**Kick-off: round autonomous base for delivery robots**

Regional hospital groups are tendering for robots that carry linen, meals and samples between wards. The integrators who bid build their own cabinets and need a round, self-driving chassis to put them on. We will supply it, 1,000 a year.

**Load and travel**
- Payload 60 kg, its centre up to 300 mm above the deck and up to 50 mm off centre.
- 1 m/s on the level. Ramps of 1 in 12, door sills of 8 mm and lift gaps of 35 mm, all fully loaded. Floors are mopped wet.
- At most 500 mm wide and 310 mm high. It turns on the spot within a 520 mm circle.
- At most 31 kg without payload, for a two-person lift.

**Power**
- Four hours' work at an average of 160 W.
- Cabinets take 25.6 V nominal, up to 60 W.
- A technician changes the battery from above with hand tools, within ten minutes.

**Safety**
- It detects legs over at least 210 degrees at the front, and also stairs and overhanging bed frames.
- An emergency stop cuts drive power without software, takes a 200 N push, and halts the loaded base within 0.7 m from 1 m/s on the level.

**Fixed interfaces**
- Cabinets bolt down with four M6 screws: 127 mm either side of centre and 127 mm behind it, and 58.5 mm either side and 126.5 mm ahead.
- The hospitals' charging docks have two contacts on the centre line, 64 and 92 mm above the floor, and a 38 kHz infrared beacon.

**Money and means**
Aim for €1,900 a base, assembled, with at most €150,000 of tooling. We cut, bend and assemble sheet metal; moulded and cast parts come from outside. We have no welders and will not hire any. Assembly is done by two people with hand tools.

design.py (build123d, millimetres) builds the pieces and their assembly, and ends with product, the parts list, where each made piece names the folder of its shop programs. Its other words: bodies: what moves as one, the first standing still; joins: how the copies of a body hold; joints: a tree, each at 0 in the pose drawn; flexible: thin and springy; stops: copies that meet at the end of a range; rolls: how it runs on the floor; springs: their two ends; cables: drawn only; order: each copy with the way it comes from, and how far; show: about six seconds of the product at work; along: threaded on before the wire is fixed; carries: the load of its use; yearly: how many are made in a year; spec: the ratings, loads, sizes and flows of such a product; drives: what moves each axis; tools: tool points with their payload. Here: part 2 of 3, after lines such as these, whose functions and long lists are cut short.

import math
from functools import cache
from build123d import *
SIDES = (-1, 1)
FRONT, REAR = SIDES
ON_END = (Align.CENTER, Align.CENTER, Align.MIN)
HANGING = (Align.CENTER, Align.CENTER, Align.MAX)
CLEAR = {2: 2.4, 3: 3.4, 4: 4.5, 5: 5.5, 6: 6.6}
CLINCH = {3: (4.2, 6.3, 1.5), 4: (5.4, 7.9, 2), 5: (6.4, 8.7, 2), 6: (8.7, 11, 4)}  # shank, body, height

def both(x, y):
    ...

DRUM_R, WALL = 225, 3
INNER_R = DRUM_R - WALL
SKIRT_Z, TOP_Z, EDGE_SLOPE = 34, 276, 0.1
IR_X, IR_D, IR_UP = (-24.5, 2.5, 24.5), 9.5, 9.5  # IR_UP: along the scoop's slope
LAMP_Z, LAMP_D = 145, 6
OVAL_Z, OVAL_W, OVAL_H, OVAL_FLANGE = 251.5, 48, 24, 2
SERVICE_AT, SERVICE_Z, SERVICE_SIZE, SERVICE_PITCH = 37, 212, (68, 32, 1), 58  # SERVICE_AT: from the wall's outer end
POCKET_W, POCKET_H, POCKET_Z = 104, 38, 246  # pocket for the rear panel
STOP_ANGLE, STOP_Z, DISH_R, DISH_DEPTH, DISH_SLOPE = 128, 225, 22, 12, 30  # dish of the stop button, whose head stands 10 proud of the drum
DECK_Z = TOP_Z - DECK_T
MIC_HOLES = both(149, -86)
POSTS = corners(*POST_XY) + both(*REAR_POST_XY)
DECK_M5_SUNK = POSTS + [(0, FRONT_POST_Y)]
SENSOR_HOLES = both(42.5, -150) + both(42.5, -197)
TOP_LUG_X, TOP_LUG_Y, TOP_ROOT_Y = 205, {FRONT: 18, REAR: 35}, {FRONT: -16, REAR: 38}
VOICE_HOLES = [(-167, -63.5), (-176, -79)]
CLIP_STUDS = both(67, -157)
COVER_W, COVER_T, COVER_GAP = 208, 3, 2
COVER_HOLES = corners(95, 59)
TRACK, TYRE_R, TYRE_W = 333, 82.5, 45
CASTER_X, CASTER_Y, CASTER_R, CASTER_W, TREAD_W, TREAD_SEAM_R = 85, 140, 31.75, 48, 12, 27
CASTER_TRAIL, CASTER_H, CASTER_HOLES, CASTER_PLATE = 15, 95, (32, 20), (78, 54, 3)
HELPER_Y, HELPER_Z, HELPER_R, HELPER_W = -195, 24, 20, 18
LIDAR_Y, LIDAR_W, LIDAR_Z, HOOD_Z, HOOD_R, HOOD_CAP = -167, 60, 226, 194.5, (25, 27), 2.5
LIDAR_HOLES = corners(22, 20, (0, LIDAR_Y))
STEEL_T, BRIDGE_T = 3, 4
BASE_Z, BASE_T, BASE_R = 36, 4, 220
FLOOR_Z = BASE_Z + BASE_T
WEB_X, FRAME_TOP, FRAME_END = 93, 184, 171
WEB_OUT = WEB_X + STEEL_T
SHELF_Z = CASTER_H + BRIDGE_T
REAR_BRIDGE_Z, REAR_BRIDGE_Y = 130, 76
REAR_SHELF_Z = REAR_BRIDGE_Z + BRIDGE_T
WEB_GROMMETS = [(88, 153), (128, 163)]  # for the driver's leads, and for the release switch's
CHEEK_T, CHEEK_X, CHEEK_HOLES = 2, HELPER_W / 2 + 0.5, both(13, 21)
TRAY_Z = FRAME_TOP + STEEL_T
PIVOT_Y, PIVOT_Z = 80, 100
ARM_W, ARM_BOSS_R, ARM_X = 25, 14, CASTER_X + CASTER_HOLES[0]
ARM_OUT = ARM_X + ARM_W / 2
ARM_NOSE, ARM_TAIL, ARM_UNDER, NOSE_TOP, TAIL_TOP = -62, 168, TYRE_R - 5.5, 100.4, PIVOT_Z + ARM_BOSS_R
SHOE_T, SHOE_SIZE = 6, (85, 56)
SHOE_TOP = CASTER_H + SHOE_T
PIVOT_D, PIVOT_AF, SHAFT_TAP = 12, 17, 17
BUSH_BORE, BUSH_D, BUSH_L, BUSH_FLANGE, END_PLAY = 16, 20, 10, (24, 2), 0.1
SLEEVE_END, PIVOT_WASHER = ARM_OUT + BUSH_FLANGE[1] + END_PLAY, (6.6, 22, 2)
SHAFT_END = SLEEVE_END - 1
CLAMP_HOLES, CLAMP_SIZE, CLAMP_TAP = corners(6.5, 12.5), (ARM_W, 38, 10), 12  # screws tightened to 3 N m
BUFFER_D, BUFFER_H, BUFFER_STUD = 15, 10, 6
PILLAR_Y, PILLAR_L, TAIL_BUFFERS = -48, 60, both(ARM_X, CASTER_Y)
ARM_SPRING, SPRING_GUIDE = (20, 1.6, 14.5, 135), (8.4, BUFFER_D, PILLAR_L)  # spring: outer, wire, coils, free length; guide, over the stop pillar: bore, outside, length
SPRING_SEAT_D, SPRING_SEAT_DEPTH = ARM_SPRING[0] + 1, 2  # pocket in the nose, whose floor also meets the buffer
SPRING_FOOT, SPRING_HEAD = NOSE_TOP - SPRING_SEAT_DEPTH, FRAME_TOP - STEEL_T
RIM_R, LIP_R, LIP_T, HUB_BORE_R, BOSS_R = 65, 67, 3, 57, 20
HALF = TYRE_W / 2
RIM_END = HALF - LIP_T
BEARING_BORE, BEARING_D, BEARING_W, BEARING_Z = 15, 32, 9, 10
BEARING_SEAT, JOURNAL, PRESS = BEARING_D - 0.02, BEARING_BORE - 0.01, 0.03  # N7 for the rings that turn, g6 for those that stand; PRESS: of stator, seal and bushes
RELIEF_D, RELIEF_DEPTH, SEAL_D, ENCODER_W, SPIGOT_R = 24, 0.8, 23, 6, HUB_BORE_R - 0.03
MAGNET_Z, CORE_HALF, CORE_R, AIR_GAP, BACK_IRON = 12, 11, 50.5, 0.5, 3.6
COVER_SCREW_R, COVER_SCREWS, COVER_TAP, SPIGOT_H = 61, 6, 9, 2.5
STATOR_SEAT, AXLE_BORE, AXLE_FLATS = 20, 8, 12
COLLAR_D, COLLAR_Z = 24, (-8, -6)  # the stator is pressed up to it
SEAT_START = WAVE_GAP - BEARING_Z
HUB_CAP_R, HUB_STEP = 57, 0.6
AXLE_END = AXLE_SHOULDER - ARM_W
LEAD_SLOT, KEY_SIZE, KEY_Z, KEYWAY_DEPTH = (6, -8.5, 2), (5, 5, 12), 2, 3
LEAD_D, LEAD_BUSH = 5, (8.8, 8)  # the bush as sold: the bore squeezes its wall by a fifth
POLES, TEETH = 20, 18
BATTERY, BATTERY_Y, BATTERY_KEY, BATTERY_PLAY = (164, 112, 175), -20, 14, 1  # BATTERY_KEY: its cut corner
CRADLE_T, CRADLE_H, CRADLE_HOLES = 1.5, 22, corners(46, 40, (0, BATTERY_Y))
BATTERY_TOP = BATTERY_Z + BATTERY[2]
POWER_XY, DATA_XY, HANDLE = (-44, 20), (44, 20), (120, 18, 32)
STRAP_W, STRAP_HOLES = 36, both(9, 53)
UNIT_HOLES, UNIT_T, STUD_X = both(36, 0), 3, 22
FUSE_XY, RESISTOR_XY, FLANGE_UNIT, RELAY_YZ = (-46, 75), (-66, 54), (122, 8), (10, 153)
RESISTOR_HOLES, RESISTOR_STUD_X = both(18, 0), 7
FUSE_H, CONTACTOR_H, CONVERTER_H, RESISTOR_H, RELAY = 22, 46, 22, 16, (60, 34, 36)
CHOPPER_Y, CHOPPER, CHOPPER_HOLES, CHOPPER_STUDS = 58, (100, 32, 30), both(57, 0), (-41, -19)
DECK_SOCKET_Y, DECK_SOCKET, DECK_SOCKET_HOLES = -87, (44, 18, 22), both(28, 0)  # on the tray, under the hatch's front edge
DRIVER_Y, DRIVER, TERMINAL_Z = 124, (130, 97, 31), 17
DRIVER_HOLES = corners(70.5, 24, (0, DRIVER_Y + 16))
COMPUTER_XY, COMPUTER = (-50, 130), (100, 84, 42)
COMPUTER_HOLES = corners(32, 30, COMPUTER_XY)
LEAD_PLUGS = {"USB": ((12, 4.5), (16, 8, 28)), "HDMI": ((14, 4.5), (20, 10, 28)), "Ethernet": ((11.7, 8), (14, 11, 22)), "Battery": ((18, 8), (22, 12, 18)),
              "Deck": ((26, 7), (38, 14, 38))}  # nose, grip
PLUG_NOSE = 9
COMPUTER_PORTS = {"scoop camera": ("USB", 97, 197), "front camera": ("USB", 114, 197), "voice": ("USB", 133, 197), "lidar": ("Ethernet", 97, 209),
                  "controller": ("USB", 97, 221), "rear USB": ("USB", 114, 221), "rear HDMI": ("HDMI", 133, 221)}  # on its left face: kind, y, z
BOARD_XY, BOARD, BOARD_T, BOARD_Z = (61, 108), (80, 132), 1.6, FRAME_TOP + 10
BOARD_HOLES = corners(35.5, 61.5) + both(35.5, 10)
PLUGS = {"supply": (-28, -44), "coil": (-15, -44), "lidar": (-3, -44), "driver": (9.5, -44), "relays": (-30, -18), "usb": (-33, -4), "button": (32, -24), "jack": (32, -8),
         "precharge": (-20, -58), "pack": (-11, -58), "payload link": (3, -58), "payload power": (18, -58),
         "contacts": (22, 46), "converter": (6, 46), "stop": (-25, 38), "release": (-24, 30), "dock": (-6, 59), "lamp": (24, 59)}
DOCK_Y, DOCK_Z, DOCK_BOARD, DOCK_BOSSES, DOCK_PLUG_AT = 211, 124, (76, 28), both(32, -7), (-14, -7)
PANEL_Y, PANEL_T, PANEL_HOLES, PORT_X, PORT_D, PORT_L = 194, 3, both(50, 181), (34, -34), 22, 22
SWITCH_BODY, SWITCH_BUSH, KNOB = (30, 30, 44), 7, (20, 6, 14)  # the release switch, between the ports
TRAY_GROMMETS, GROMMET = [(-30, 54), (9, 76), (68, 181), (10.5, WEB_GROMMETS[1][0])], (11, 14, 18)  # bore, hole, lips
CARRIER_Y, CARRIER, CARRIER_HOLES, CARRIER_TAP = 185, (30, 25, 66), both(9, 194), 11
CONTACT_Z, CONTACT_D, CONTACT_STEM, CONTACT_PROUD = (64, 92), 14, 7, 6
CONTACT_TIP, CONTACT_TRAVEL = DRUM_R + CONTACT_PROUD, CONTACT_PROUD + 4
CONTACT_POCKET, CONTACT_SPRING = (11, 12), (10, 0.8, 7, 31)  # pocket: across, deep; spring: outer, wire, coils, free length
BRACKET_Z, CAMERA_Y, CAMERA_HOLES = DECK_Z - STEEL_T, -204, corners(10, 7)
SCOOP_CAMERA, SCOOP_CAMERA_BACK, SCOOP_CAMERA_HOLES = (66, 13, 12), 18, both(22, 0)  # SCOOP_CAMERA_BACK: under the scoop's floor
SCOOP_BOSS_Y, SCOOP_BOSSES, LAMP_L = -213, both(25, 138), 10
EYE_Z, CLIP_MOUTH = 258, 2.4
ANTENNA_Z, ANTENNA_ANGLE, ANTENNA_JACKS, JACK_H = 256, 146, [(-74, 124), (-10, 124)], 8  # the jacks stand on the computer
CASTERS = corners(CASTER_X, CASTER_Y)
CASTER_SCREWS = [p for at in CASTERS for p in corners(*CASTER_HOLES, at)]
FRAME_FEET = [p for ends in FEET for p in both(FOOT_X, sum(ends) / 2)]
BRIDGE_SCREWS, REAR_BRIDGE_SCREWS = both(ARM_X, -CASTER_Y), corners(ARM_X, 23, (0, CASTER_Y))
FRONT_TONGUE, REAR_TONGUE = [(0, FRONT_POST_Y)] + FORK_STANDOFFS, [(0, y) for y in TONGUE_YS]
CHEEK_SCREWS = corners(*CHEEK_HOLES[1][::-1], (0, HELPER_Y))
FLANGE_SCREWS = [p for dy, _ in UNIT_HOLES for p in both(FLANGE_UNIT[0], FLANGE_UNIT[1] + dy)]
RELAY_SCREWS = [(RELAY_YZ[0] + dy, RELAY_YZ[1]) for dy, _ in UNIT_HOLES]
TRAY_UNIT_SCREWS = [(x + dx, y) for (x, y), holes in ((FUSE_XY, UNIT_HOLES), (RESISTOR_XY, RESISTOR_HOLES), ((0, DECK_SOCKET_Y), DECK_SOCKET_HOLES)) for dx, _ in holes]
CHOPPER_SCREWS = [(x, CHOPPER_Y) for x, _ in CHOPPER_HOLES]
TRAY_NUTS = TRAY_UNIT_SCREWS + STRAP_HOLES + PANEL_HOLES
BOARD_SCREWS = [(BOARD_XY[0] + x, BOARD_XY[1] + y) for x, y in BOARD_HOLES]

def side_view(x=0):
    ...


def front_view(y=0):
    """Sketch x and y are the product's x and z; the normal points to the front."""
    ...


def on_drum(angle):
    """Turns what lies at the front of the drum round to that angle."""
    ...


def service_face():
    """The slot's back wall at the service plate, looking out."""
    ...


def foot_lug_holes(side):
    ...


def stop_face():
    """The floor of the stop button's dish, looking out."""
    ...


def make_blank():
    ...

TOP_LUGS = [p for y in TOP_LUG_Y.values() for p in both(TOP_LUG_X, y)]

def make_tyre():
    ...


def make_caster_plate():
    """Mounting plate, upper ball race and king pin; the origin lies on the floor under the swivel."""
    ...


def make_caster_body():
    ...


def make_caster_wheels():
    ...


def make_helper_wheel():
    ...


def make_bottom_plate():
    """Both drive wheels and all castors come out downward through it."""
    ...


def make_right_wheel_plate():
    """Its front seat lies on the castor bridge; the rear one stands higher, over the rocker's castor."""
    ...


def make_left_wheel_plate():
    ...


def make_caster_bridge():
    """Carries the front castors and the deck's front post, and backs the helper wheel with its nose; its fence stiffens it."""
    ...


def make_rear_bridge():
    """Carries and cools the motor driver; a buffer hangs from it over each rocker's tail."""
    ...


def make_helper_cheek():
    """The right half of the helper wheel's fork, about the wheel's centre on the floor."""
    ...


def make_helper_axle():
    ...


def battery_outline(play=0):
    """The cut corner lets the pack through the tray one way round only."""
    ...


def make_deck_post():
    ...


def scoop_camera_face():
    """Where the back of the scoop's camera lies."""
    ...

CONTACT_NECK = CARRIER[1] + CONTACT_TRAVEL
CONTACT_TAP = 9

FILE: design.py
def make_charging_contact():
    """A plunger along z, from the end to which its lead is screwed."""
    with BuildPart() as plunger:
        with Locations((0, 0, CONTACT_NECK)):
            Cylinder(CONTACT_D / 2, CONTACT_TIP - CARRIER_Y - CONTACT_NECK, align=ON_END)
        chamfer(plunger.edges().sort_by(Axis.Z)[-1], 1.5)
        Cylinder(CONTACT_STEM / 2, CONTACT_NECK, align=ON_END)
        Cylinder(4 / 2, CONTACT_TAP, align=ON_END, mode=Mode.SUBTRACT)
        Cylinder(3.3 / 2, CONTACT_TAP + 3, align=ON_END, mode=Mode.SUBTRACT)
    return plunger.part


def coil_spring(outer, wire, length):
    with BuildPart() as spring:
        Cylinder(outer / 2, length, align=ON_END)
        Hole(outer / 2 - wire)
    return spring.part


def make_contact_spring():
    return coil_spring(*CONTACT_SPRING[:2], CONTACT_POCKET[1] + CONTACT_TRAVEL)


# ---------------------------------------------------------------- suspension

PIVOT_JOURNAL, CHANNEL_W = PIVOT_D - 0.04, BEARING_BORE + 0.1
SLEEVE_D, SLEEVE_BORE, SLEEVE_COLLAR = BUSH_BORE - 0.03, PIVOT_D + 0.1, (22, ARM_OUT - ARM_W - BUSH_FLANGE[1] - END_PLAY - WEB_OUT)
SLEEVE_L = SLEEVE_END - WEB_OUT
TAIL_HOLES = [(CASTER_Y - CASTER_HOLES[1], 6), (CASTER_Y, 5), (CASTER_Y + CASTER_HOLES[1], 6)]  # y, thread


def make_pivot_shaft():
    """Hexagon bar, so that a spanner holds it. Each end screw clamps a sleeve and a wheel plate against a shoulder."""
    with BuildPart() as shaft:
        with BuildSketch():
            RegularPolygon(PIVOT_AF / 2, 6, major_radius=False)
        extrude(amount=WEB_X, both=True)
        Cylinder(PIVOT_JOURNAL / 2, 2 * SHAFT_END)
        chamfer([shaft.edges().sort_by(Axis.Z)[k] for k in (0, -1)], 0.6)
        with Locations(*[(0, 0, s * SHAFT_END) for s in SIDES]):
            Cylinder(6 / 2, 2 * SHAFT_TAP, mode=Mode.SUBTRACT)
            Cylinder(5 / 2, 2 * (SHAFT_TAP + 3), mode=Mode.SUBTRACT)
    return shaft.part


def make_pivot_sleeve():
    """The rocker's bushes run on it, between its collar and the end washer."""
    with BuildPart() as sleeve:
        Cylinder(SLEEVE_D / 2, SLEEVE_L, align=ON_END)
        chamfer(sleeve.edges().sort_by(Axis.Z)[-1], 0.4)
        Cylinder(SLEEVE_COLLAR[0] / 2, SLEEVE_COLLAR[1], align=ON_END)
        Hole(SLEEVE_BORE / 2)
    return sleeve.part


def arm_profile():
    """The rocker from the side, in the product's y and z."""
    flanks = [(PIVOT_Y + ARM_BOSS_R * math.cos(a), PIVOT_Z + ARM_BOSS_R * math.sin(a)) for a in map(math.radians, (279, 300, 320))]
    knees = [(24, ARM_UNDER), (PIVOT_Y + ARM_BOSS_R + 5, SHOE_TOP), (PIVOT_Y - ARM_BOSS_R, TAIL_TOP), (PILLAR_Y + BUFFER_D, NOSE_TOP)]
    with BuildSketch() as profile:
        with BuildLine():
            Polyline(flanks[2], knees[1], (ARM_TAIL, SHOE_TOP), (ARM_TAIL, TAIL_TOP), *knees[2:], (ARM_NOSE, NOSE_TOP), (ARM_NOSE, NOSE_TOP - 12), (-22, ARM_UNDER), knees[0], flanks[0])
            ThreePointArc(*flanks)
        make_face()
        fillet([profile.vertices().sort_by_distance(knee)[0] for knee in knees], 8.5)
        fillet([v for v in profile.vertices() if min(abs(v.X - ARM_NOSE), abs(v.X - ARM_TAIL)) < 0.01], 2)
        with Locations((PIVOT_Y, PIVOT_Z)):
            Circle(BUSH_D / 2, mode=Mode.SUBTRACT)
    return profile.sketch.face()


def make_suspension_arm():
    """The rocker, about the floor under its axle, which lies in a channel of the underside; the spring stands in the nose, and the castor's shoe bears under the tail."""
    with BuildPart() as arm:
        extrude(side_view() * arm_profile(), amount=ARM_W / 2, both=True)
        chamfer([e for e in arm.edges().filter_by(GeomType.CIRCLE) if abs(e.radius - BUSH_D / 2) < 0.01], 0.5)
        with Locations((0, 0, TYRE_R + AXLE_FLATS / 2)):
            Box(ARM_W, CHANNEL_W, AXLE_FLATS, align=HANGING, mode=Mode.SUBTRACT)
        with Locations(*[(x, y, ARM_UNDER) for x, y in CLAMP_HOLES]):
            Cylinder(5 / 2, CLAMP_TAP, align=ON_END, mode=Mode.SUBTRACT)
            Cylinder(4.2 / 2, CLAMP_TAP + 3, align=ON_END, mode=Mode.SUBTRACT)
        for y, d in TAIL_HOLES:
            with Locations((0, y, SHOE_TOP)):
                Hole(d / 2)
        with Locations((0, PILLAR_Y, NOSE_TOP)):
            Hole(SPRING_SEAT_D / 2, SPRING_SEAT_DEPTH)
    return arm.part


def make_suspension_spring():
    return coil_spring(*ARM_SPRING[:2], SPRING_HEAD - SPRING_FOOT)


def make_caster_shoe():
    """The right one, about its castor's swivel; turned round, it is the left one."""
    out, (x, y) = ARM_OUT - CASTER_X, CASTER_HOLES
    with BuildPart() as shoe:
        with BuildSketch():
            with Locations((out, 0)):
                RectangleRounded(*SHOE_SIZE, 6, align=(Align.MAX, Align.CENTER))
            for spots, d in (([(-x, s * y) for s in SIDES], 6), ([(x, s * y) for s in SIDES], CLEAR[6])):
                with Locations(*spots):
                    Circle(d / 2, mode=Mode.SUBTRACT)
        extrude(amount=SHOE_T)
        with Locations(Location((x, 0, 0), (180, 0, 0))):
            CounterSinkHole(CLEAR[5] / 2, 1.12 * 5, counter_sink_angle=90)
    return shoe.part


def make_axle_clamp():
    with BuildPart() as clamp:
        Box(*CLAMP_SIZE, align=HANGING)
        with Locations(*CLAMP_HOLES):
            Hole(CLEAR[5] / 2)
    return clamp.part


def make_pivot_bush():
    with BuildPart() as bush:
        Cylinder((BUSH_D + PRESS) / 2, BUSH_L, align=HANGING)
        Cylinder(BUSH_FLANGE[0] / 2, BUSH_FLANGE[1], align=ON_END)
        Hole(BUSH_BORE / 2 + 0.01)
    return bush.part


def make_buffer():
    with BuildPart() as buffer:
        Cylinder(BUFFER_D / 2, BUFFER_H, align=ON_END)
        Cylinder(4 / 2, BUFFER_STUD, align=HANGING)
    return buffer.part


# ---------------------------------------------------------------- hub motor

HUB_FLOOR = HALF - 4
BEARING_END = BEARING_Z + BEARING_W
CAST_SLOPE = 0.5  # draft over the depth of the hub's trough
COVER_SPOTS = [(COVER_SCREW_R * math.cos(a), COVER_SCREW_R * math.sin(a)) for a in (2 * math.pi * k / COVER_SCREWS for k in range(COVER_SCREWS))]
HUB_TROUGH = [(HUB_BORE_R - 2 - CAST_SLOPE, HUB_FLOOR - 1.5), (HUB_BORE_R - 4, HUB_FLOOR), (BOSS_R + 3, HUB_FLOOR), (BOSS_R + 1 + CAST_SLOPE, HUB_FLOOR - 1.5)]
HUB_SECTION = [(0, HALF), (HUB_CAP_R, HALF), (HUB_CAP_R + HUB_STEP, HALF - HUB_STEP), (LIP_R, HALF - HUB_STEP), (LIP_R, RIM_END), (RIM_R, RIM_END), (RIM_R, -RIM_END + 0.8), (RIM_R - 0.8, -RIM_END), (HUB_BORE_R + 0.5, -RIM_END),
               (HUB_BORE_R, -RIM_END + 0.5), (HUB_BORE_R, MAGNET_Z), (HUB_BORE_R - 2, MAGNET_Z), *HUB_TROUGH, (BOSS_R + 1, BEARING_Z), (BEARING_D / 2 + 0.5, BEARING_Z),
               (BEARING_SEAT / 2, BEARING_Z + 0.5), (BEARING_SEAT / 2, BEARING_END), (RELIEF_D / 2, BEARING_END), (RELIEF_D / 2, BEARING_END + RELIEF_DEPTH), (0, BEARING_END + RELIEF_DEPTH)]
COVER_TROUGH = [(HUB_BORE_R - 4, -RIM_END + SPIGOT_H), (HUB_BORE_R - 6, -HUB_FLOOR), (BOSS_R + 8, -HUB_FLOOR), (BOSS_R + 4, -BEARING_Z - ENCODER_W)]
COVER_SECTION = [(SEAL_D / 2, -HALF), (LIP_R, -HALF), (LIP_R, -RIM_END), (SPIGOT_R, -RIM_END), (SPIGOT_R, -RIM_END + SPIGOT_H - 0.5), (SPIGOT_R - 0.5, -RIM_END + SPIGOT_H), *COVER_TROUGH,
                 (BOSS_R, -BEARING_Z - ENCODER_W), (BOSS_R, -BEARING_Z), (BEARING_D / 2 + 0.5, -BEARING_Z), (BEARING_SEAT / 2, -BEARING_Z - 0.5), (BEARING_SEAT / 2, -BEARING_END), (SEAL_D / 2, -BEARING_END)]


def revolved(section):
    with BuildPart() as body:
        with BuildSketch(Plane.XZ):
            Polygon(*section, align=None)
        revolve(axis=Axis.Z)
    return body.part


def make_wheel_hub():
    with BuildPart() as hub:
        with BuildSketch(Plane.XZ):
            Polygon(*HUB_SECTION, align=None)
        revolve(axis=Axis.Z)
        with Locations(*[(x, y, -RIM_END) for x, y in COVER_SPOTS]):
            Cylinder(3 / 2, COVER_TAP, align=ON_END, mode=Mode.SUBTRACT)
            Cylinder(2.5 / 2, COVER_TAP + 2, align=ON_END, mode=Mode.SUBTRACT)
    return hub.part


def make_hub_cover():
    with BuildPart() as cover:
        with BuildSketch(Plane.XZ):
            Polygon(*COVER_SECTION, align=None)
        revolve(axis=Axis.Z)
        with Locations(*[Location((x, y, -HALF), (180, 0, 0)) for x, y in COVER_SPOTS]):
            CounterSinkHole(CLEAR[3] / 2, 1.12 * 3, LIP_T, counter_sink_angle=90)
    return cover.part


def make_wheel_axle():
    """Hollow for the motor's lead, which comes out through a slot under the stator."""
    width, start, end = LEAD_SLOT
    with BuildPart() as axle:
        with Locations((0, 0, AXLE_END)):
            Cylinder(JOURNAL / 2, BEARING_END - AXLE_END, align=ON_END)
        chamfer(axle.edges().filter_by(GeomType.CIRCLE), 0.5)
        with Locations((0, 0, SEAT_START)):
            Cylinder(STATOR_SEAT / 2, BEARING_Z - SEAT_START, align=ON_END)
        chamfer([e for e in axle.edges().filter_by(GeomType.CIRCLE) if e.radius > STATOR_SEAT / 2 - 0.01], 0.5)
        with Locations((0, 0, COLLAR_Z[0])):
            Cylinder(COLLAR_D / 2, COLLAR_Z[1] - COLLAR_Z[0], align=ON_END)
        with Locations((0, 0, AXLE_END)):
            Cylinder(AXLE_BORE / 2, end - 2 - AXLE_END, align=ON_END, mode=Mode.SUBTRACT)
        with Locations((0, 0, end - 2)):
            Cone(AXLE_BORE / 2, 0, 0.18 * AXLE_BORE, align=ON_END, mode=Mode.SUBTRACT)
        with Locations(*[(s * (AXLE_FLATS / 2 + 2), 0, AXLE_END) for s in SIDES]):
            Box(4, JOURNAL, ARM_W, align=ON_END, mode=Mode.SUBTRACT)
        with BuildSketch(side_view(0)):
            with Locations((0, (start + end) / 2)):
                SlotOverall(end - start, width, rotation=90)
        extrude(amount=STATOR_SEAT, mode=Mode.SUBTRACT)
        with BuildSketch(side_view(KEYWAY_DEPTH - STATOR_SEAT / 2)):
            with Locations((0, KEY_Z)):
                SlotOverall(KEY_SIZE[2], KEY_SIZE[0], rotation=90)  # DIN 6885 keyway
        extrude(amount=-KEY_SIZE[1], mode=Mode.SUBTRACT)
    return axle.part


def make_stator_key():
    with BuildPart() as key:
        with BuildSketch(side_view()):
            SlotOverall(KEY_SIZE[2], KEY_SIZE[0], rotation=90)
        extrude(amount=-KEY_SIZE[1])
    return key.part


def make_stator():
    """Carrier, toothed core and coils, with three Hall sensors between the teeth."""
    with BuildPart() as stator:
        with Locations((0, 0, COLLAR_Z[1])):
            Cylinder(15, BEARING_Z - 1 - COLLAR_Z[1], align=ON_END)
        with Locations((0, 0, 3)):
            Cylinder(30, 4, align=ON_END)
        with BuildSketch():
            Circle(34)
            Circle(28, mode=Mode.SUBTRACT)
            with PolarLocations(40, TEETH):
                Rectangle(18, 6)
            with PolarLocations(CORE_R - 1.6, TEETH):
                Rectangle(2.4, 13)
        extrude(amount=CORE_HALF, both=True)
        with PolarLocations(41, TEETH):
            Box(12, 11.5, 2 * CORE_HALF + 7)
        with Locations((0, 0, -CORE_HALF)), PolarLocations(CORE_R - 1.7, 3, 180 / TEETH, 360):
            Box(1.6, 5, 4, align=ON_END)
        Hole((STATOR_SEAT - PRESS) / 2)
        with Locations((-STATOR_SEAT / 2, 0)):
            Box(2 * 2.3, KEY_SIZE[0], 2 * BEARING_Z, mode=Mode.SUBTRACT)
        with Locations((STATOR_SEAT / 2 + 2, 0, LEAD_SLOT[2])):
            Box(10, LEAD_SLOT[0] + 1, BEARING_Z + 2, align=HANGING, mode=Mode.SUBTRACT)
        with Locations((22, 0, 3)):
            Box(6, 14, 9, align=HANGING)
    return stator.part


def make_magnet_ring():
    with BuildPart() as ring:
        with BuildSketch():
            Circle(HUB_BORE_R - 0.04)  # bond line
            Circle(HUB_BORE_R - BACK_IRON, mode=Mode.SUBTRACT)
            with PolarLocations(CORE_R + AIR_GAP + 1.75, POLES):
                Rectangle(3.5, 14)
        extrude(amount=MAGNET_Z, both=True)
    return ring.part


def make_encoder_head():
    with BuildPart() as head:
        with Locations((-21.5, 0, 3)):
            Box(9, 14, BEARING_Z + 2, align=HANGING)
    return head.part


def ring(bore, outside, width):
    with BuildPart() as part:
        Cylinder(outside / 2, width, align=ON_END)
        Hole(bore / 2)
    return part.part


# ---------------------------------------------------------------- boards and bought electrics

def bare_board(size, holes, d):
    with BuildPart() as board:
        with BuildSketch():
            Rectangle(*size)
            with Locations(*holes):
                Circle(d / 2, mode=Mode.SUBTRACT)
        extrude(amount=BOARD_T)
    return board.part


def make_controller_board():
    return bare_board(BOARD, BOARD_HOLES, 3.2)


def make_docking_board():
    return bare_board(DOCK_BOARD, DOCK_BOSSES, 3.2)


def make_battery():
    """It is lifted through the hatch by its handle; its power and data sockets look up."""
    long, wide, high = HANDLE
    with BuildPart() as pack:
        extrude(battery_outline(), amount=BATTERY[2])
        chamfer(pack.edges().filter_by(Axis.Z, reverse=True), 2)
        with BuildSketch(front_view()):
            with Locations((0, BATTERY[2])):
                RectangleRounded(long, 2 * high, 14)
                RectangleRounded(long - 16, 2 * high - 14, 7, mode=Mode.SUBTRACT)
        extrude(amount=wide / 2, both=True)
        with Locations((POWER_XY[0], POWER_XY[1] - BATTERY_Y, BATTERY[2])):
            add(plug_nose("Battery"), mode=Mode.SUBTRACT)
        with Locations((DATA_XY[0], DATA_XY[1] - BATTERY_Y, BATTERY[2])):
            Hole(4, 4)
    return pack.part


def plug_nose(kind, grip=0):
    """The part of a plug that stands in its socket; the battery's and the deck's are keyed by two cut corners."""
    with BuildPart() as nose:
        Box(*[v + grip for v in LEAD_PLUGS[kind][0]], PLUG_NOSE, align=HANGING)
        if kind in ("Battery", "Deck"):
            chamfer(nose.edges().filter_by(Axis.Z).group_by(Axis.X if kind == "Battery" else Axis.Y)[-1], 2.5)
    return nose.part


@cache
def lead_plug(kind):
    with BuildPart() as plug:
        with BuildSketch():
            RectangleRounded(*LEAD_PLUGS[kind][1][:2], 2)
        extrude(amount=LEAD_PLUGS[kind][1][2])
        add(plug_nose(kind, PRESS))  # the socket's sprung contacts are drawn as an interference
    return plug.part


def flanged_unit(size, flange, holes, studs=()):
    """A case on a flange that is screwed down, with terminal studs on top."""
    with BuildPart() as unit:
        with BuildSketch():
            RectangleRounded(*flange[:2], 3)
            with Locations(*holes):
                Circle(CLEAR[4] / 2, mode=Mode.SUBTRACT)
        extrude(amount=flange[2])
        with BuildSketch():
            RectangleRounded(*size[:2], 2)
        extrude(amount=size[2] - 4 * bool(studs))
        if studs:
            with Locations(*[(x, 0, size[2]) for x in studs]):
                Cylinder(6.5, 4, align=HANGING)
    return unit.part


def make_fuse():
    """The middle stud takes the pack's plus; each outer one lies behind a fuse."""
    return flanged_unit((60, 20, FUSE_H), (84, 18, UNIT_T), UNIT_HOLES, (-STUD_X, 0, STUD_X))


def make_contactor():
    return flanged_unit((60, 26, CONTACTOR_H), (84, 22, UNIT_T), UNIT_HOLES, (-STUD_X, STUD_X))


def make_converter():
    return flanged_unit((60, 26, CONVERTER_H), (84, 22, UNIT_T), UNIT_HOLES, (-STUD_X, STUD_X))


def make_brake_relay():
    return flanged_unit(RELAY, (84, 22, UNIT_T), UNIT_HOLES)

def make_brake_chopper():
    """Its case holds the resistor, and gives the heat to the bottom plate."""
    return flanged_unit(CHOPPER, (128, 30, UNIT_T), CHOPPER_HOLES, CHOPPER_STUDS)


def make_deck_socket():
    """All that hangs under the deck is connected here, by one plug; the frame's leads leave its ends."""
    with BuildPart() as socket:
        add(flanged_unit(DECK_SOCKET, (68, 16, UNIT_T), DECK_SOCKET_HOLES))
        with Locations((0, 0, DECK_SOCKET[2])):
            add(plug_nose("Deck"), mode=Mode.SUBTRACT)
    return socket.part


def make_precharge_resistor():
    with BuildPart() as resistor:
        add(flanged_unit((27, 14, RESISTOR_H - 3), (46, 14, UNIT_T), RESISTOR_HOLES))
        with Locations(*both(RESISTOR_STUD_X, 0)):
            Cylinder(2, RESISTOR_H, align=ON_END)
    return resistor.part


def make_motor_driver():
    with BuildPart() as driver:
        add(flanged_unit(DRIVER, (150, DRIVER[1], 2), [(x, y - DRIVER_Y) for x, y in DRIVER_HOLES]))
        with Locations((0, 8, DRIVER[2])), GridLocations(9, 1, 13, 1):
            Box(5, DRIVER[1] - 16, 3, align=HANGING, mode=Mode.SUBTRACT)
        with Locations(*both(DRIVER[0] / 2, WEB_GROMMETS[0][0] + 2 - DRIVER_Y)), Locations((0, 0, TERMINAL_Z)):
            Box(12, 24, 14)
        with Locations((0, -DRIVER[1] / 2, TERMINAL_Z)):
            Box(104, 6, 14)
    return driver.part


def computer_port(name):
    _, y, z = COMPUTER_PORTS[name]
    return Plane((COMPUTER_XY[0] - COMPUTER[0] / 2, y, z), (0, 1, 0), (-1, 0, 0)).location


def make_computer():
    """Its ports look into the free room over the left wheel."""
    with BuildPart() as computer:
        with BuildSketch():
            RectangleRounded(*COMPUTER[:2], 2)
        extrude(amount=COMPUTER[2])
        with Locations((0, 0, COMPUTER[2])), GridLocations(8, 1, 10, 1):
            Box(4, COMPUTER[1], 3, align=HANGING, mode=Mode.SUBTRACT)
        with Locations(*[(x - COMPUTER_XY[0], y - COMPUTER_XY[1]) for x, y in ANTENNA_JACKS]):
            Cylinder(6.35 / 2, COMPUTER[2] + JACK_H, align=ON_END)  # RP-SMA
        with Locations(*[(x - COMPUTER_XY[0], y - COMPUTER_XY[1]) for x, y in COMPUTER_HOLES]):
            Cylinder(4 / 2, 7, align=ON_END, mode=Mode.SUBTRACT)
        add([Pos(*COMPUTER_XY, TRAY_Z).inverse() * computer_port(name) * plug_nose(kind) for name, (kind, _, _) in COMPUTER_PORTS.items()], mode=Mode.SUBTRACT)
    return computer.part


def make_lidar_mirror():
    with BuildPart() as mirror_head:
        with Locations((0, 0, HOOD_Z + 5)):
            Cylinder(15, LIDAR_Z - HOOD_Z - 5, align=ON_END)
        split(bisect_by=Plane((0, 0, HOOD_Z + 14), z_dir=(0, 0.6, 1)))
        with Locations((0, 0, LIDAR_Z)):
            Cylinder(3, 11.9, align=ON_END)
    return mirror_head.part


def make_camera():
    with BuildPart() as camera:
        with BuildSketch():
            RectangleRounded(28, 22, 2)
            with Locations(*CAMERA_HOLES):
                Circle(CLEAR[2] / 2, mode=Mode.SUBTRACT)
        extrude(amount=3)
        Box(14, 14, 8, align=ON_END)
        Cylinder(6, 15, align=ON_END)
    return camera.part


def make_scoop_camera():
    """Projector, colour lens and infrared lens, behind the scoop's three windows."""
    with BuildPart() as camera:
        with BuildSketch():
            RectangleRounded(*SCOOP_CAMERA[:2], 3)
        extrude(amount=SCOOP_CAMERA[2])
        with Locations(*[(x, 0, SCOOP_CAMERA[2]) for x in IR_X]):
            Cylinder(3.5, 1, align=ON_END)
        with Locations(*SCOOP_CAMERA_HOLES):
            Cylinder(3 / 2, 5, align=ON_END, mode=Mode.SUBTRACT)
    return camera.part


VOICE_XY = tuple(sum(v) / 2 for v in zip(*VOICE_HOLES))
VOICE = (34, 44, 12)


def make_voice_module():
    with BuildPart() as module:
        with BuildSketch():
            RectangleRounded(*VOICE[:2], 3)
        extrude(amount=-VOICE[2])
        with Locations(*[(x - VOICE_XY[0], y - VOICE_XY[1]) for x, y in VOICE_HOLES]):
            Hole(3 / 2, 8)
    return module.part


def make_microphone():
    with BuildPart() as capsule:
        Cylinder(5, 6, align=HANGING)
    return capsule.part


def make_antenna():
    """A foil that follows the rear shell's wall."""
    with BuildPart() as foil:
        with BuildSketch():
            with Locations((0, INNER_R)):
                Circle(INNER_R)
                Circle(INNER_R - 1, mode=Mode.SUBTRACT)
            Rectangle(44, 10, mode=Mode.INTERSECT)
        extrude(amount=6, both=True)
    return foil.part


def make_status_lamp():
    with BuildPart() as lamp:
        Cylinder(LAMP_D / 2, LAMP_L, align=HANGING)
        with Locations((0, 0, -WALL - 0.05)):
            Cylinder(LAMP_D / 2 + 1, 1.5, align=HANGING)  # collar behind the wall
        chamfer(lamp.edges().sort_by(Axis.Z)[-1], 0.6)
    return lamp.part


def panel_fitting(thread, length, steps):
    """A fitting for a round panel hole: its threaded body below z = 0, its head as steps of (diameter, height)."""
    with BuildPart() as fitting:
        Cylinder(thread / 2, length, align=HANGING)
        z = 0
        for d, high in steps:
            with Locations((0, 0, z)):
                Cylinder(d / 2, high, align=ON_END)
            z += high
        chamfer(fitting.edges().sort_by(Axis.Z)[-1], min(steps[-1][1] / 3, 2.5))
    return fitting.part


def panel_socket(mouth, kind):
    """A coupler with a socket at each end."""
    with BuildPart() as socket:
        add(panel_fitting(PORT_D, PORT_L, [(27, 2)]))
        with Locations((0, 0, 2)):
            Box(*mouth, 10, align=HANGING, mode=Mode.SUBTRACT)
        add(Location((0, 0, -PORT_L), (180, 0, 0)) * plug_nose(kind), mode=Mode.SUBTRACT)
    return socket.part


def make_usb_socket():
    return panel_socket((12.5, 5.1), "USB")  # USB-A


def make_hdmi_socket():
    return panel_socket((14, 4.6), "HDMI")  # HDMI-A


def make_stop_button():
    return panel_fitting(PORT_D, 36, [(28, 5), (18, 7), (32, 10)])


def make_release_switch():
    """It goes through the panel from behind, and its nut sits in front; its knob is drawn fixed"""
    with BuildPart() as switch:
        with BuildSketch(Plane.XY.offset(-PANEL_T)):
            RectangleRounded(*SWITCH_BODY[:2], 3)
        extrude(amount=-SWITCH_BODY[2])
        with Locations((0, 0, -PANEL_T)):
            Cylinder(PORT_D / 2, PANEL_T + SWITCH_BUSH, align=ON_END)
        Cylinder(KNOB[0] / 2, SWITCH_BUSH + 3, align=ON_END)
        with BuildSketch(Plane.XY.offset(SWITCH_BUSH)):
            SlotOverall(KNOB[0] - 1, KNOB[1], rotation=90)
        extrude(amount=KNOB[2])
    return switch.part


def make_power_button():
    return panel_fitting(8, 16, [(10, 1), (6, 1.5)])


def make_charging_jack():
    with BuildPart() as jack:
        add(panel_fitting(8, 8, [(10, 2)]))
        Cylinder(6.5 / 2, 13, align=HANGING)
        Cylinder(5.6 / 2, 14, mode=Mode.SUBTRACT)  # barrel plug 5.5 x 2.1
        Cylinder(2 / 2, 8, align=HANGING)
    return jack.part


def make_grommet():
    with BuildPart() as grommet:
        Cylinder(GROMMET[1] / 2, STEEL_T, align=ON_END)
        with Locations((0, 0, -1.5), (0, 0, STEEL_T)):
            Cylinder(GROMMET[2] / 2, 1.5, align=ON_END)
        Hole(GROMMET[0] / 2)
    return grommet.part


def make_cable_saddle():
    """An open clip: the lead is pressed in from the side."""
    with BuildPart() as saddle:
        Box(11, 8, DECK_Z - EYE_Z + 5, align=HANGING)
        Hole(4 / 2, 8)
        with Locations(front_view() * Pos(0, EYE_Z - DECK_Z)):
            Hole(3)
            Box(6, CLIP_MOUTH, 10, align=(Align.MIN, Align.CENTER, Align.CENTER), mode=Mode.SUBTRACT)
    return saddle.part


def make_ring_terminal():
    with BuildPart() as terminal:
        with BuildSketch():
            Circle(4.25)
            Rectangle(15, 4.5, align=(Align.MIN, Align.CENTER))
            Circle(4.3 / 2, mode=Mode.SUBTRACT)
        extrude(amount=0.8)
        with Locations(side_view(8) * Pos(0, 2.4)):
            Cylinder(2.4, 7, align=ON_END)
    return terminal.part


# ---------------------------------------------------------------- standard parts

KEY_AF = {2: 1.5, 3: 2, 4: 2.5, 5: 3, 6: 4}


def screw(d, length, head):
    """head: its outline as (radius, z), from the shank outward and up."""
    with BuildPart() as part:
        with BuildSketch(Plane.XZ):
            Polygon((0, -length), (0.38 * d, -length), (d / 2, -length + 0.12 * d), *head, (0, head[-1][1]), align=None)
        revolve(axis=Axis.Z)
        with BuildSketch(Plane.XY.offset(head[-1][1])):
            RegularPolygon(KEY_AF[d] / 2, 6, major_radius=False)
        extrude(amount=-0.35 * d, mode=Mode.SUBTRACT)
    return part.part


@cache
def button_screw(d, length):
    r, high = min(0.95 * d, 5.25), 0.55 * d
    return screw(d, length, [(d / 2, 0), (r, 0), (r, 0.15 * high), (0.9 * r, 0.4 * high), (0.42 * r, high)])


@cache
def cap_screw(d, length):
    r = {2: 1.9, 5: 4.25}[d]
    return screw(d, length, [(d / 2, 0), (r, 0), (r, 0.9 * d), (r - 0.1 * d, d)])


@cache
def sunk_screw(d, length):
    return screw(d, length, [(d / 2, -0.62 * d), (1.12 * d, 0)])


def make_tapping_screw():
    return revolved([(0, -9.5), (0.3, -9.5), (1.45, -7.2), (1.45, 0), (2.75, 0), (2.75, 1.4), (1.8, 2.4), (0, 2.4)])


@cache
def clinch_nut(d):
    shank, body, high = CLINCH[d]
    return revolved([(d / 2, -0.9), (shank / 2, -0.9), (shank / 2, 0), (body / 2, 0), (body / 2, high), (d / 2, high)])


@cache
def insert(d, length):
    return revolved([(d / 2, -length), (d / 2 + 0.5, -length), (d / 2 + 0.5, 0), (d / 2, 0)])


@cache
def hex_nut(d, flats, high):
    with BuildPart() as nut:
        with BuildSketch():
            RegularPolygon(flats / 2, 6, major_radius=False)
            Circle(d / 2, mode=Mode.SUBTRACT)
        extrude(amount=high)
    return nut.part


def make_flush_stud():
    return revolved([(0, 0), (2, 0), (2, 11.5), (1.55, 12), (0, 12)])


# ---------------------------------------------------------------- places

def up(spots, z):
    return [Pos(x, y, z) for x, y in spots]


def down(spots, z):
    return [Location((x, y, z), (180, 0, 0)) for x, y in spots]


def across(side, x, y, z):
    """Local z points outward along the product's x."""
    return Location((side * x, y, z), (0, side * 90, 0))


def forward(y):
    """Behind each charging contact."""
    return [Location((0, y, z), (90, 0, 0)) for z in CONTACT_Z]


def rearward(x, y, z):
    return Location((x, y, z), (-90, 0, 0))


def behind(place, deep):
    return (place * Pos(0, 0, -deep)).position


WHEELS = [across(s, TRACK / 2, 0, TYRE_R) for s in SIDES]
BEARINGS = [wheel * Pos(0, 0, z) for wheel in WHEELS for z in (BEARING_Z, -BEARING_END)]
CAMERA = front_view(CAMERA_Y).location * Pos(0, OVAL_Z)
LAMP = front_view(-DRUM_R).location * Pos(0, LAMP_Z)
DOCK = Rot(0, 0, 180) * front_view(BOARD_T - DOCK_Y).location * Pos(0, DOCK_Z)
BUTTON, JACK = (service_face().location * Pos(s * SERVICE_PITCH / 2, 0, SERVICE_SIZE[2]) for s in SIDES)
PORTS = [rearward(x, PANEL_Y + PANEL_T, POCKET_Z) for x in PORT_X]
RELEASE = rearward(0, PANEL_Y + PANEL_T, POCKET_Z)
DECK_PLUG = Pos(0, DECK_SOCKET_Y, TRAY_Z + DECK_SOCKET[2])
PORT_BACKS = [port * Location((0, 0, -PORT_L), (180, 0, 0)) for port in PORTS]
CONTACTOR, CONVERTER = (Pos(x, y, FRAME_TOP) * Rot(0, 0, 90) for x, y in both(*FLANGE_UNIT))
WASHER_T, TERMINAL_T = 0.8, 0.8
PILLARS, PILLAR_Z = both(ARM_X, PILLAR_Y), FRAME_TOP - STEEL_T - PILLAR_L
CASTER_SEAT, CLAMP_Z = CASTER_H - CASTER_PLATE[2], TYRE_R - AXLE_FLATS / 2


def caster_screws(end, outer):
    return [(x, y) for x, y in CASTER_SCREWS if y * end > 0 and (abs(x) > WEB_X) == outer]


# The small parts, by what they fasten
GROUPS = {
    "Clinch nut M6": {"bridge": up(caster_screws(FRONT, False), SHELF_Z), "seats": up(caster_screws(FRONT, True), SHELF_Z + STEEL_T), "posts": down(POSTS, FRAME_TOP - STEEL_T)},
    "Clinch nut M5": {"plates": up(FRAME_FEET, FLOOR_Z + STEEL_T) + up(BRIDGE_SCREWS, SHELF_Z + STEEL_T) + up(REAR_BRIDGE_SCREWS, REAR_SHELF_Z + STEEL_T)},
    "Clinch nut M4": {"flanges": down(FLANGE_SCREWS, FRAME_TOP - STEEL_T), "tray": down(TRAY_NUTS, FRAME_TOP)},
    "Insert M4": {end: down(foot_lug_holes(end), FLOOR_Z) for end in SIDES},
    "Insert M3": {end: up(both(TOP_LUG_X, TOP_LUG_Y[end]), DECK_Z) for end in SIDES},
    "Screw M6x20": {"rear castors": down(caster_screws(REAR, True), CASTER_SEAT)},
    "Screw M6x16": {"front castors": down(caster_screws(FRONT, True), CASTER_SEAT), "pivot": [across(s, SLEEVE_END + PIVOT_WASHER[2], PIVOT_Y, PIVOT_Z) for s in SIDES]},
    "Screw M6x12": {"front castors": down(caster_screws(FRONT, False), CASTER_SEAT), "rear castors": down(caster_screws(REAR, False), CASTER_SEAT)},
    "Screw M5x10": {"rear bridge": down(REAR_BRIDGE_SCREWS, REAR_BRIDGE_Z), "standoff": up(FRONT_TONGUE[1:], SHELF_Z), "bottom plate": down(FRAME_FEET + FRONT_TONGUE + REAR_TONGUE, BASE_Z)},
    "Screw M4x12": {"carrier": down(CARRIER_HOLES, BASE_Z)},
    "Screw M4x10": {"shells": down(foot_lug_holes(FRONT) + foot_lug_holes(REAR), BASE_Z)},
    "Screw M4x8": {"pillars": up(PILLARS, FRAME_TOP), "flanges": up(FLANGE_SCREWS, FRAME_TOP + UNIT_T), "tray": up(TRAY_UNIT_SCREWS, TRAY_Z + UNIT_T) + up(PANEL_HOLES, TRAY_Z + PANEL_T),
                   "computer": down(COMPUTER_HOLES, FRAME_TOP), "strap": up(STRAP_HOLES, TRAY_Z + STEEL_T), "sensors": down(SENSOR_HOLES, BRACKET_Z - WASHER_T),
                   "contacts": forward(CARRIER_Y - WASHER_T - TERMINAL_T), "chopper": up(CHOPPER_SCREWS, FLOOR_Z + UNIT_T)},
    "Screw M4x6": {"helper": up(CHEEK_SCREWS, FLOOR_Z + CHEEK_T), "cradle": up(CRADLE_HOLES, FLOOR_Z + CRADLE_T), "driver": up(DRIVER_HOLES, REAR_SHELF_Z + 2),
                   "relays": [across(s, WEB_OUT + UNIT_T, y, z) for s in SIDES for y, z in RELAY_SCREWS]},
    "Screw M3x6": {"board": up(BOARD_SCREWS, BOARD_Z + BOARD_T), "camera": [scoop_camera_face() * at for at in down(SCOOP_CAMERA_HOLES, -STEEL_T)]},
    "Sunk screw M5": {"bridge": down(BRIDGE_SCREWS, CASTER_H), "shoes": down(both(ARM_X, CASTER_Y), CASTER_H), "standoffs": up(REAR_TONGUE, REAR_SHELF_Z), "deck": up(DECK_M5_SUNK, TOP_Z)},
    "Sunk screw M3": {"wheels": [wheel * at for wheel in WHEELS for at in down(COVER_SPOTS, -HALF)], "lidar": up(LIDAR_HOLES, DECK_Z), "shells": up(TOP_LUGS, TOP_Z),
                      "voice": up(VOICE_HOLES, TOP_Z), "cover": up(COVER_HOLES, TOP_Z + COVER_GAP + COVER_T)},
    "Tapping screw": {FRONT: [rearward(x, SCOOP_BOSS_Y + STEEL_T, z) for x, z in SCOOP_BOSSES], REAR: [DOCK * at for at in down(DOCK_BOSSES, 0)]},
    "Washer M4": {"sensors": down(SENSOR_HOLES, BRACKET_Z), "contacts": forward(CARRIER_Y)},
    "Panel nut": {"ports": [port * Pos(0, 0, -PANEL_T - 4) for port in PORTS], "stop": [stop_face() * Pos(0, 0, -WALL - 4)], "release": [RELEASE]},
    "Grommet": {"webs": [across(s, WEB_X, *at) for s in SIDES for at in WEB_GROMMETS], "tray": up(TRAY_GROMMETS, FRAME_TOP)},
    "Buffer": {"nose": down(PILLARS, PILLAR_Z), "tail": down(TAIL_BUFFERS, REAR_BRIDGE_Z)},
    **{f"{kind} plug": {**{name: [computer_port(name)] for name, port in COMPUTER_PORTS.items() if port[0] == kind}, "panel": PORT_BACKS[k:k + 1]} for k, kind in enumerate(("USB", "HDMI", "Ethernet"))},
}


def places(piece):
    return [at for group in GROUPS[piece].values() for at in group]


def copies(piece, *groups, side=0):
    """The names of a piece's copies in those groups (or all), on that side (or both)."""
    every = [(name, at) for name, group in GROUPS[piece].items() for at in group]
    return [f"{piece}-{n}" for n, (name, at) in enumerate(every, 1) if (name in groups or not groups) and at.position.X * side >= 0]


# ---------------------------------------------------------------- harness

def cable(d, colour, *points, first=("chassis", 0)):
    """A lead along straight runs, with a bend of 3.1 diameters at each corner. first: the body that carries it up to that corner."""
    points = [Vector(p) for p in points]
    ways = [(b - a).normalized() for a, b in zip(points, points[1:])]
    spots = [(0, points[0], ways[0])]
    for k, (corner, into, onto) in enumerate(zip(points[1:], ways, ways[1:]), 1):
        back = 3.1 * d * math.tan(math.radians(into.get_angle(onto)) / 2)
        spots += [(k, corner - into * back, into), (k, corner + onto * back, onto)]
    spots.append((len(points), points[-1], ways[-1]))
    return {"d": d, "finish": f"{colour} rubber", "through": [[first[0] if k <= first[1] else "chassis", [round(v, 2) for v in at], [round(v, 3) for v in way]] for k, at, way in spots]}


def plug(name, z, dx=0):
    """From a socket of the controller board straight up to z."""
    x, y = BOARD_XY[0] + PLUGS[name][0] + dx, BOARD_XY[1] + PLUGS[name][1]
    return (x, y, BOARD_Z + BOARD_T), (x, y, z)


def level(z, *spots):
    return [(x, y, z) for x, y in spots]


def from_port(name, x):
    """From the back of a plug in the computer straight out to x."""
    kind, y, z = COMPUTER_PORTS[name]
    return behind(computer_port(name), -LEAD_PLUGS[kind][1][2]), (x, y, z)


def drive_leads(side, body):
    """From a hub motor through its brake relay to the driver, the lead of the relay's coil, and that from its rest contacts to the release switch."""
    # potted in silicone where it passes the axle's slot, which isn't drawn
    wheel, (y, z), (sy, sz), (gx, gy), sx = WHEELS[SIDES.index(side)], *WEB_GROMMETS, TRAY_GROMMETS[1], TRAY_GROMMETS[3][0] + 2.3 * side
    relay_front, relay_back, arch = RELAY_YZ[0] - RELAY[0] / 2, RELAY_YZ[0] + RELAY[0] / 2, 225.5 - 3.5 * side
    inside = [(wheel * Pos(p)).position for p in ((19, 0, -0.5), (-1.3, 0, -0.5), (-1.3, 0, -24), (0, 0, -36), (0, 0, AXLE_END - 20))]
    return [
        cable(LEAD_D, "black", *inside, (side * 104, -62, 128), *level(160, (side * 102, -62), (side * 102, relay_front)), first=(body, 5)),
        cable(LEAD_D, "black", *level(z - 2, (side * 114, relay_back), (side * 114, y), (side * (DRIVER[0] / 2 + 6), y))),
        cable(3, "grey", *plug("relays", arch, -2 * side), (gx + 2.3 * side, gy + 2.3, arch), *level(172, (gx + 2.3 * side, gy + 2.3), (side * 50, y), (side * 66, y)),
              *level(z + 3, (side * 82, y), (side * 108, y), (side * 108, relay_back))),
        cable(4, "orange", *level(sz + 2.5, (side * 124, relay_back), (side * 124, sy), (side * 86, sy)), *level(170, (side * 68, sy), (sx, sy)), *level(POCKET_Z + 8, (sx, sy), (sx, PANEL_Y - SWITCH_BODY[2]))),
    ]


def power_leads():
    (px, py), (fx, fy), (rx, ry), (ux, uy), (ax, ay), (bx, by) = POWER_XY, FUSE_XY, RESISTOR_XY, FLANGE_UNIT, *TRAY_GROMMETS[:2]
    pack_z, fuse_z, resistor_z, contactor_z, converter_z = BATTERY_TOP + LEAD_PLUGS["Battery"][1][2], TRAY_Z + FUSE_H, TRAY_Z + RESISTOR_H, FRAME_TOP + CONTACTOR_H, FRAME_TOP + CONVERTER_H
    to_driver = lambda x, y: level(REAR_SHELF_Z + TERMINAL_Z, (x, y), (x, DRIVER_Y - DRIVER[1] / 2 - 3))
    under_tray = lambda x: [*level(172, (x, by - 2.3), (x, 52)), *to_driver(x, 52)]
    to_minus = lambda x, y: [*level(172, (x, by - 2.3), (x, y), (ax - 7.3, y)), *to_driver(ax - 7.3, y)]
    (cx, cy), terminal_y = TRAY_GROMMETS[2], CARRIER_Y - WASHER_T - TERMINAL_T - 1.6
    return [
        cable(5, "red", (px - 5, py, pack_z), *level(255, (px - 5, py), (fx, fy)), (fx, fy, fuse_z)),
        cable(5, "black", (px + 5, py, pack_z), *level(255, (px + 5, py), (ax - 2.7, ay)), *to_driver(ax - 2.7, ay)),
        cable(5, "red", (fx - STUD_X, fy, fuse_z), *level(246, (fx - STUD_X, fy), (-ux, uy - STUD_X)), (-ux, uy - STUD_X, contactor_z)),
        cable(5, "red", (-ux, uy + STUD_X, contactor_z), *level(263, (-ux, uy + STUD_X), (ax + 2.7, ay)), *to_driver(ax + 2.7, ay)),
        *[cable(3, colour, (x, CHOPPER_Y, FLOOR_Z + CHOPPER[2]), *to_driver(x, CHOPPER_Y)) for colour, x in zip(("black", "red"), CHOPPER_STUDS)],
        cable(3, "red", *plug("supply", 222, -2), (fx + STUD_X, fy, 222), (fx + STUD_X, fy, fuse_z)),
        cable(3, "black", *plug("supply", 229, 2), (bx + 2.3, by - 2.3, 229), *to_minus(bx + 2.3, 44)),
        cable(3, "grey", *plug("driver", 236), *level(236, (50, by - 2.3), (bx - 2.3, by - 2.3)), *under_tray(bx - 2.3)),
        cable(3, "grey", *plug("coil", 242), (0, 64, 242), *level(222, (-20, 64), (-95, 64), (-95, uy), (13 - ux, uy))),
        cable(3, "red", *plug("precharge", 226), *level(226, (10, 45), (-40, 45), (rx + RESISTOR_STUD_X, ry)), (rx + RESISTOR_STUD_X, ry, resistor_z)),
        cable(3, "red", (rx - RESISTOR_STUD_X, ry, resistor_z), *level(240, (rx - RESISTOR_STUD_X, ry), (4.5 - ux, uy + STUD_X)), (4.5 - ux, uy + STUD_X, contactor_z)),
        cable(4, "grey", *plug("converter", 232), *level(232, (ux, 112), (ux, uy + STUD_X)), (ux, uy + STUD_X, converter_z)),
        cable(4, "grey", (ux, uy - STUD_X, converter_z), *level(240, (ux, uy - STUD_X), (ux, 97), (14, 97)), *level(210, (14, 97), (COMPUTER_XY[0] + COMPUTER[0] / 2, 97))),
        cable(3, "red", *level(CONTACT_Z[1], (15, terminal_y), (32, terminal_y)), (32, terminal_y, 150), (cx - 2.5, cy - 1.7, 160), (cx - 2.5, cy - 1.7, 222), *plug("contacts", 222, -4)[::-1], first=("upper contact", 0)),
        cable(3, "black", *level(CONTACT_Z[0], (15, terminal_y), (38, terminal_y)), (38, terminal_y, 140), (cx + 2.5, cy - 1.7, 150), (cx + 2.5, cy - 1.7, 222), *plug("contacts", 222, 4)[::-1], first=("lower contact", 0)),
        cable(3, "grey", *plug("jack", 222), (142, 80, 222), behind(JACK, 40), behind(JACK, 13)),
    ]


def signal_leads():
    """Those of the frame and the shells; none of them touches the deck."""
    (cx, cy), jack_z, half = TRAY_GROMMETS[2], TRAY_Z + COMPUTER[2] + JACK_H, DECK_SOCKET[0] / 2
    dock, camera = (DOCK * Pos(DOCK_PLUG_AT)).position, (scoop_camera_face() * Pos(-SCOOP_CAMERA[0] / 2, 0, SCOOP_CAMERA[2] / 2)).position
    rear_lead = lambda back, x, kind, y: cable(4, "black", behind(back, -LEAD_PLUGS[kind][1][2]), *level(POCKET_Z, (x, y), (-141, y)), *from_port(f"rear {kind}", -141)[::-1])
    round_pack = lambda side, z: level(z, (side * half, DECK_SOCKET_Y), (side * 80, DECK_SOCKET_Y), (side * 93, -75))
    from_socket = lambda d, colour, name, x, z: cable(d, colour, *round_pack(-1, z), *level(z, (-93, -40), (x, -40)), *from_port(name, x)[::-1])
    return [
        cable(3, "yellow", *plug("stop", STOP_Z), behind(stop_face(), 52), behind(stop_face(), 36)),
        cable(3, "yellow", *plug("release", POCKET_Z - 10), *level(POCKET_Z - 10, (10, 138), (10, PANEL_Y - SWITCH_BODY[2]))),
        cable(3, "grey", *plug("button", 222), (134, 74, 222), behind(BUTTON, 40), behind(BUTTON, 16)),
        cable(3, "grey", *plug("pack", 236), (*DATA_XY, 236), (*DATA_XY, BATTERY_TOP - 4)),
        cable(3.5, "grey", *plug("dock", 214), *level(236, (52, 162), (cx, cy + 3)), *level(170, (cx, cy + 3), (dock.X, 188)), (dock.X, 188, dock.Z), dock),
        cable(2, "grey", *plug("lamp", 251), *level(251, (94, 130), (94, 20)), *level(243, (94, -95), (25, -108)), (25, -108, LAMP_Z), behind(LAMP, 40), behind(LAMP, LAMP_L)),
        cable(3, "black", *plug("usb", 252), (-141, COMPUTER_PORTS["controller"][1], 252), *from_port("controller", -141)[::-1]),
        *[rear_lead(back, x, kind, COMPUTER_PORTS[f"rear {kind}"][1]) for back, x, kind in zip(PORT_BACKS, PORT_X, ("USB", "HDMI"))],
        cable(3, "black", *from_port("scoop camera", -146), (-146, 68, 197), *level(243, (-146, 22), (-146, -55), (-95, -104), (-25, -108)), *level(camera.Z, (-25, -108), (-54, -185), (-54, camera.Y)), camera),
        from_socket(4, "blue", "lidar", -140, 205), from_socket(3, "black", "front camera", -153, 200), from_socket(3, "black", "voice", -160, 195),
        cable(3, "grey", *round_pack(1, 200), (93, -10, 200), *level(244, (93, 36), (93, 64)), *plug("lidar", 244)[::-1]),
        *[cable(1.5, "black", (x, y, jack_z), *level(ANTENNA_Z, (x, y), (s * 100, y + 2), (s * 100, 170)), (on_drum(s * ANTENNA_ANGLE) * Pos(0, 1 - INNER_R, ANTENNA_Z)).position)
          for s, (x, y) in zip(SIDES, ANTENNA_JACKS)],
    ]


def deck_leads():
    """They go on and off with the deck, and end in its plug, which is reached through the hatch."""
    clip_x, voice_side, top = CLIP_STUDS[1][0], VOICE_XY[0] + VOICE[0] / 2, DECK_PLUG.position.Z + LEAD_PLUGS["Deck"][1][2]
    from_plug = lambda x, z: [(x, DECK_SOCKET_Y, top), (x, DECK_SOCKET_Y, z)]
    return [
        cable(3, "grey", *from_plug(10, EYE_Z), *level(EYE_Z, (44, -96), (clip_x, -125), (clip_x, -180), (LIDAR_W / 2, -180))),
        cable(4, "blue", *from_plug(3.5, 261), (22, -114, 259), (52, -126, 250), *level(246, (52, -152), (LIDAR_W / 2, -152))),
        cable(3, "black", *from_plug(-3.5, EYE_Z), *level(EYE_Z, (-20, -110), (-clip_x, -116), (-clip_x, -180)), *level(OVAL_Z, (-40, CAMERA_Y - 1.6), (-14, CAMERA_Y - 1.6))),
        cable(3, "black", *from_plug(-10, 262), *level(262, (-60, -96), (-100, -94), (-135, -75), (voice_side, -75))),
        cable(1.5, "grey", *level(264, (voice_side, -66), (-133, -66)), *level(268, (-133, MIC_HOLES[0][1]), (MIC_HOLES[0][0] + 5, MIC_HOLES[0][1]))),
        cable(1.5, "grey", *level(264, (voice_side, -56), (-126, -56)), *level(268, (-126, -102), (MIC_HOLES[1][0], -102), (MIC_HOLES[1][0], MIC_HOLES[1][1] - 5))),
    ]


if __name__ == "__main__":
    cheek, post, shoe, relay = make_helper_cheek(), make_deck_post(), make_caster_shoe(), make_brake_relay()
    hub, cover, axle, stator, magnets, tyre = make_wheel_hub(), make_hub_cover(), make_wheel_axle(), make_stator(), make_magnet_ring(), make_tyre()
    arm, clamp, bush, buffer, blank, grommet = make_suspension_arm(), make_axle_clamp(), make_pivot_bush(), make_buffer(), make_blank(), make_grommet()
    caster_plate, caster_body, caster_wheels, saddle = make_caster_plate(), make_caster_body(), make_caster_wheels(), make_cable_saddle()
    turned = [Rot(0, 0, 180), Location()]
    assembly = Compound(children=[
        Pos(0, 0, BASE_Z) * make_bottom_plate(),  # Bottom plate-1
        Location() * make_left_wheel_plate(),  # Left wheel plate-1
        Location() * make_right_wheel_plate(),  # Right wheel plate-1
        Location() * make_caster_bridge(),  # Caster bridge-1
        Pos(0, 0, REAR_BRIDGE_Z) * make_rear_bridge(),  # Rear bridge-1
        *[at * hex_nut(5, 8, CASTER_H - FLOOR_Z) for at in up(FRONT_TONGUE, FLOOR_Z)],  # Tongue standoff
        *[at * hex_nut(5, 8, REAR_BRIDGE_Z - FLOOR_Z) for at in up(REAR_TONGUE, FLOOR_Z)],  # Rear standoff
        *[at * caster_plate for at in up(CASTERS, 0)],  # Caster plate
        *[at * caster_body for at in up(CASTERS, 0)],  # Caster body
        *[across(1, x, y - CASTER_TRAIL, CASTER_R) * caster_wheels for x, y in CASTERS],  # Caster wheels

        *[Pos(0, HELPER_Y) * at * cheek for at in turned],  # Helper cheek
        across(1, 0, HELPER_Y, HELPER_Z) * make_helper_axle(),  # Helper axle-1
        across(1, 0, HELPER_Y, HELPER_Z) * make_helper_wheel(),  # Helper wheel-1
        across(1, 0, PIVOT_Y, PIVOT_Z) * make_pivot_shaft(),  # Pivot shaft-1
        *[across(s, WEB_OUT, PIVOT_Y, PIVOT_Z) * make_pivot_sleeve() for s in SIDES],  # Pivot sleeve
        *[across(s, SLEEVE_END, PIVOT_Y, PIVOT_Z) * ring(*PIVOT_WASHER) for s in SIDES],  # Pivot washer
        *[at * arm for at in up(both(ARM_X, 0), 0)],  # Suspension arm
        *[Pos(s * ARM_X, 0, 0) * across(e, ARM_W / 2, PIVOT_Y, PIVOT_Z) * bush for s in SIDES for e in SIDES],  # Pivot bush
        *[at * way * shoe for at, way in zip(up(both(CASTER_X, CASTER_Y), CASTER_H), turned)],  # Caster shoe
        *[at * clamp for at in up(both(ARM_X, 0), CLAMP_Z)],  # Axle clamp
        *[at * cap_screw(5, 20) for at in down([(s * ARM_X + x, y) for s in SIDES for x, y in CLAMP_HOLES], CLAMP_Z - CLAMP_SIZE[2])],  # Clamp screw
        *[at * hex_nut(4, 7, PILLAR_L) for at in up(PILLARS, PILLAR_Z)],  # Stop pillar
        *[at * ring(*SPRING_GUIDE) for at in up(PILLARS, PILLAR_Z)],  # Spring guide
        *[at * make_suspension_spring() for at in up(PILLARS, SPRING_FOOT)],  # Suspension spring
        *[at * buffer for at in places("Buffer")],  # Buffer
        *[at * axle for at in WHEELS],  # Wheel axle
        *[at * Pos(0, 0, AXLE_END) * ring(LEAD_D, *LEAD_BUSH) for at in WHEELS],  # Lead bush
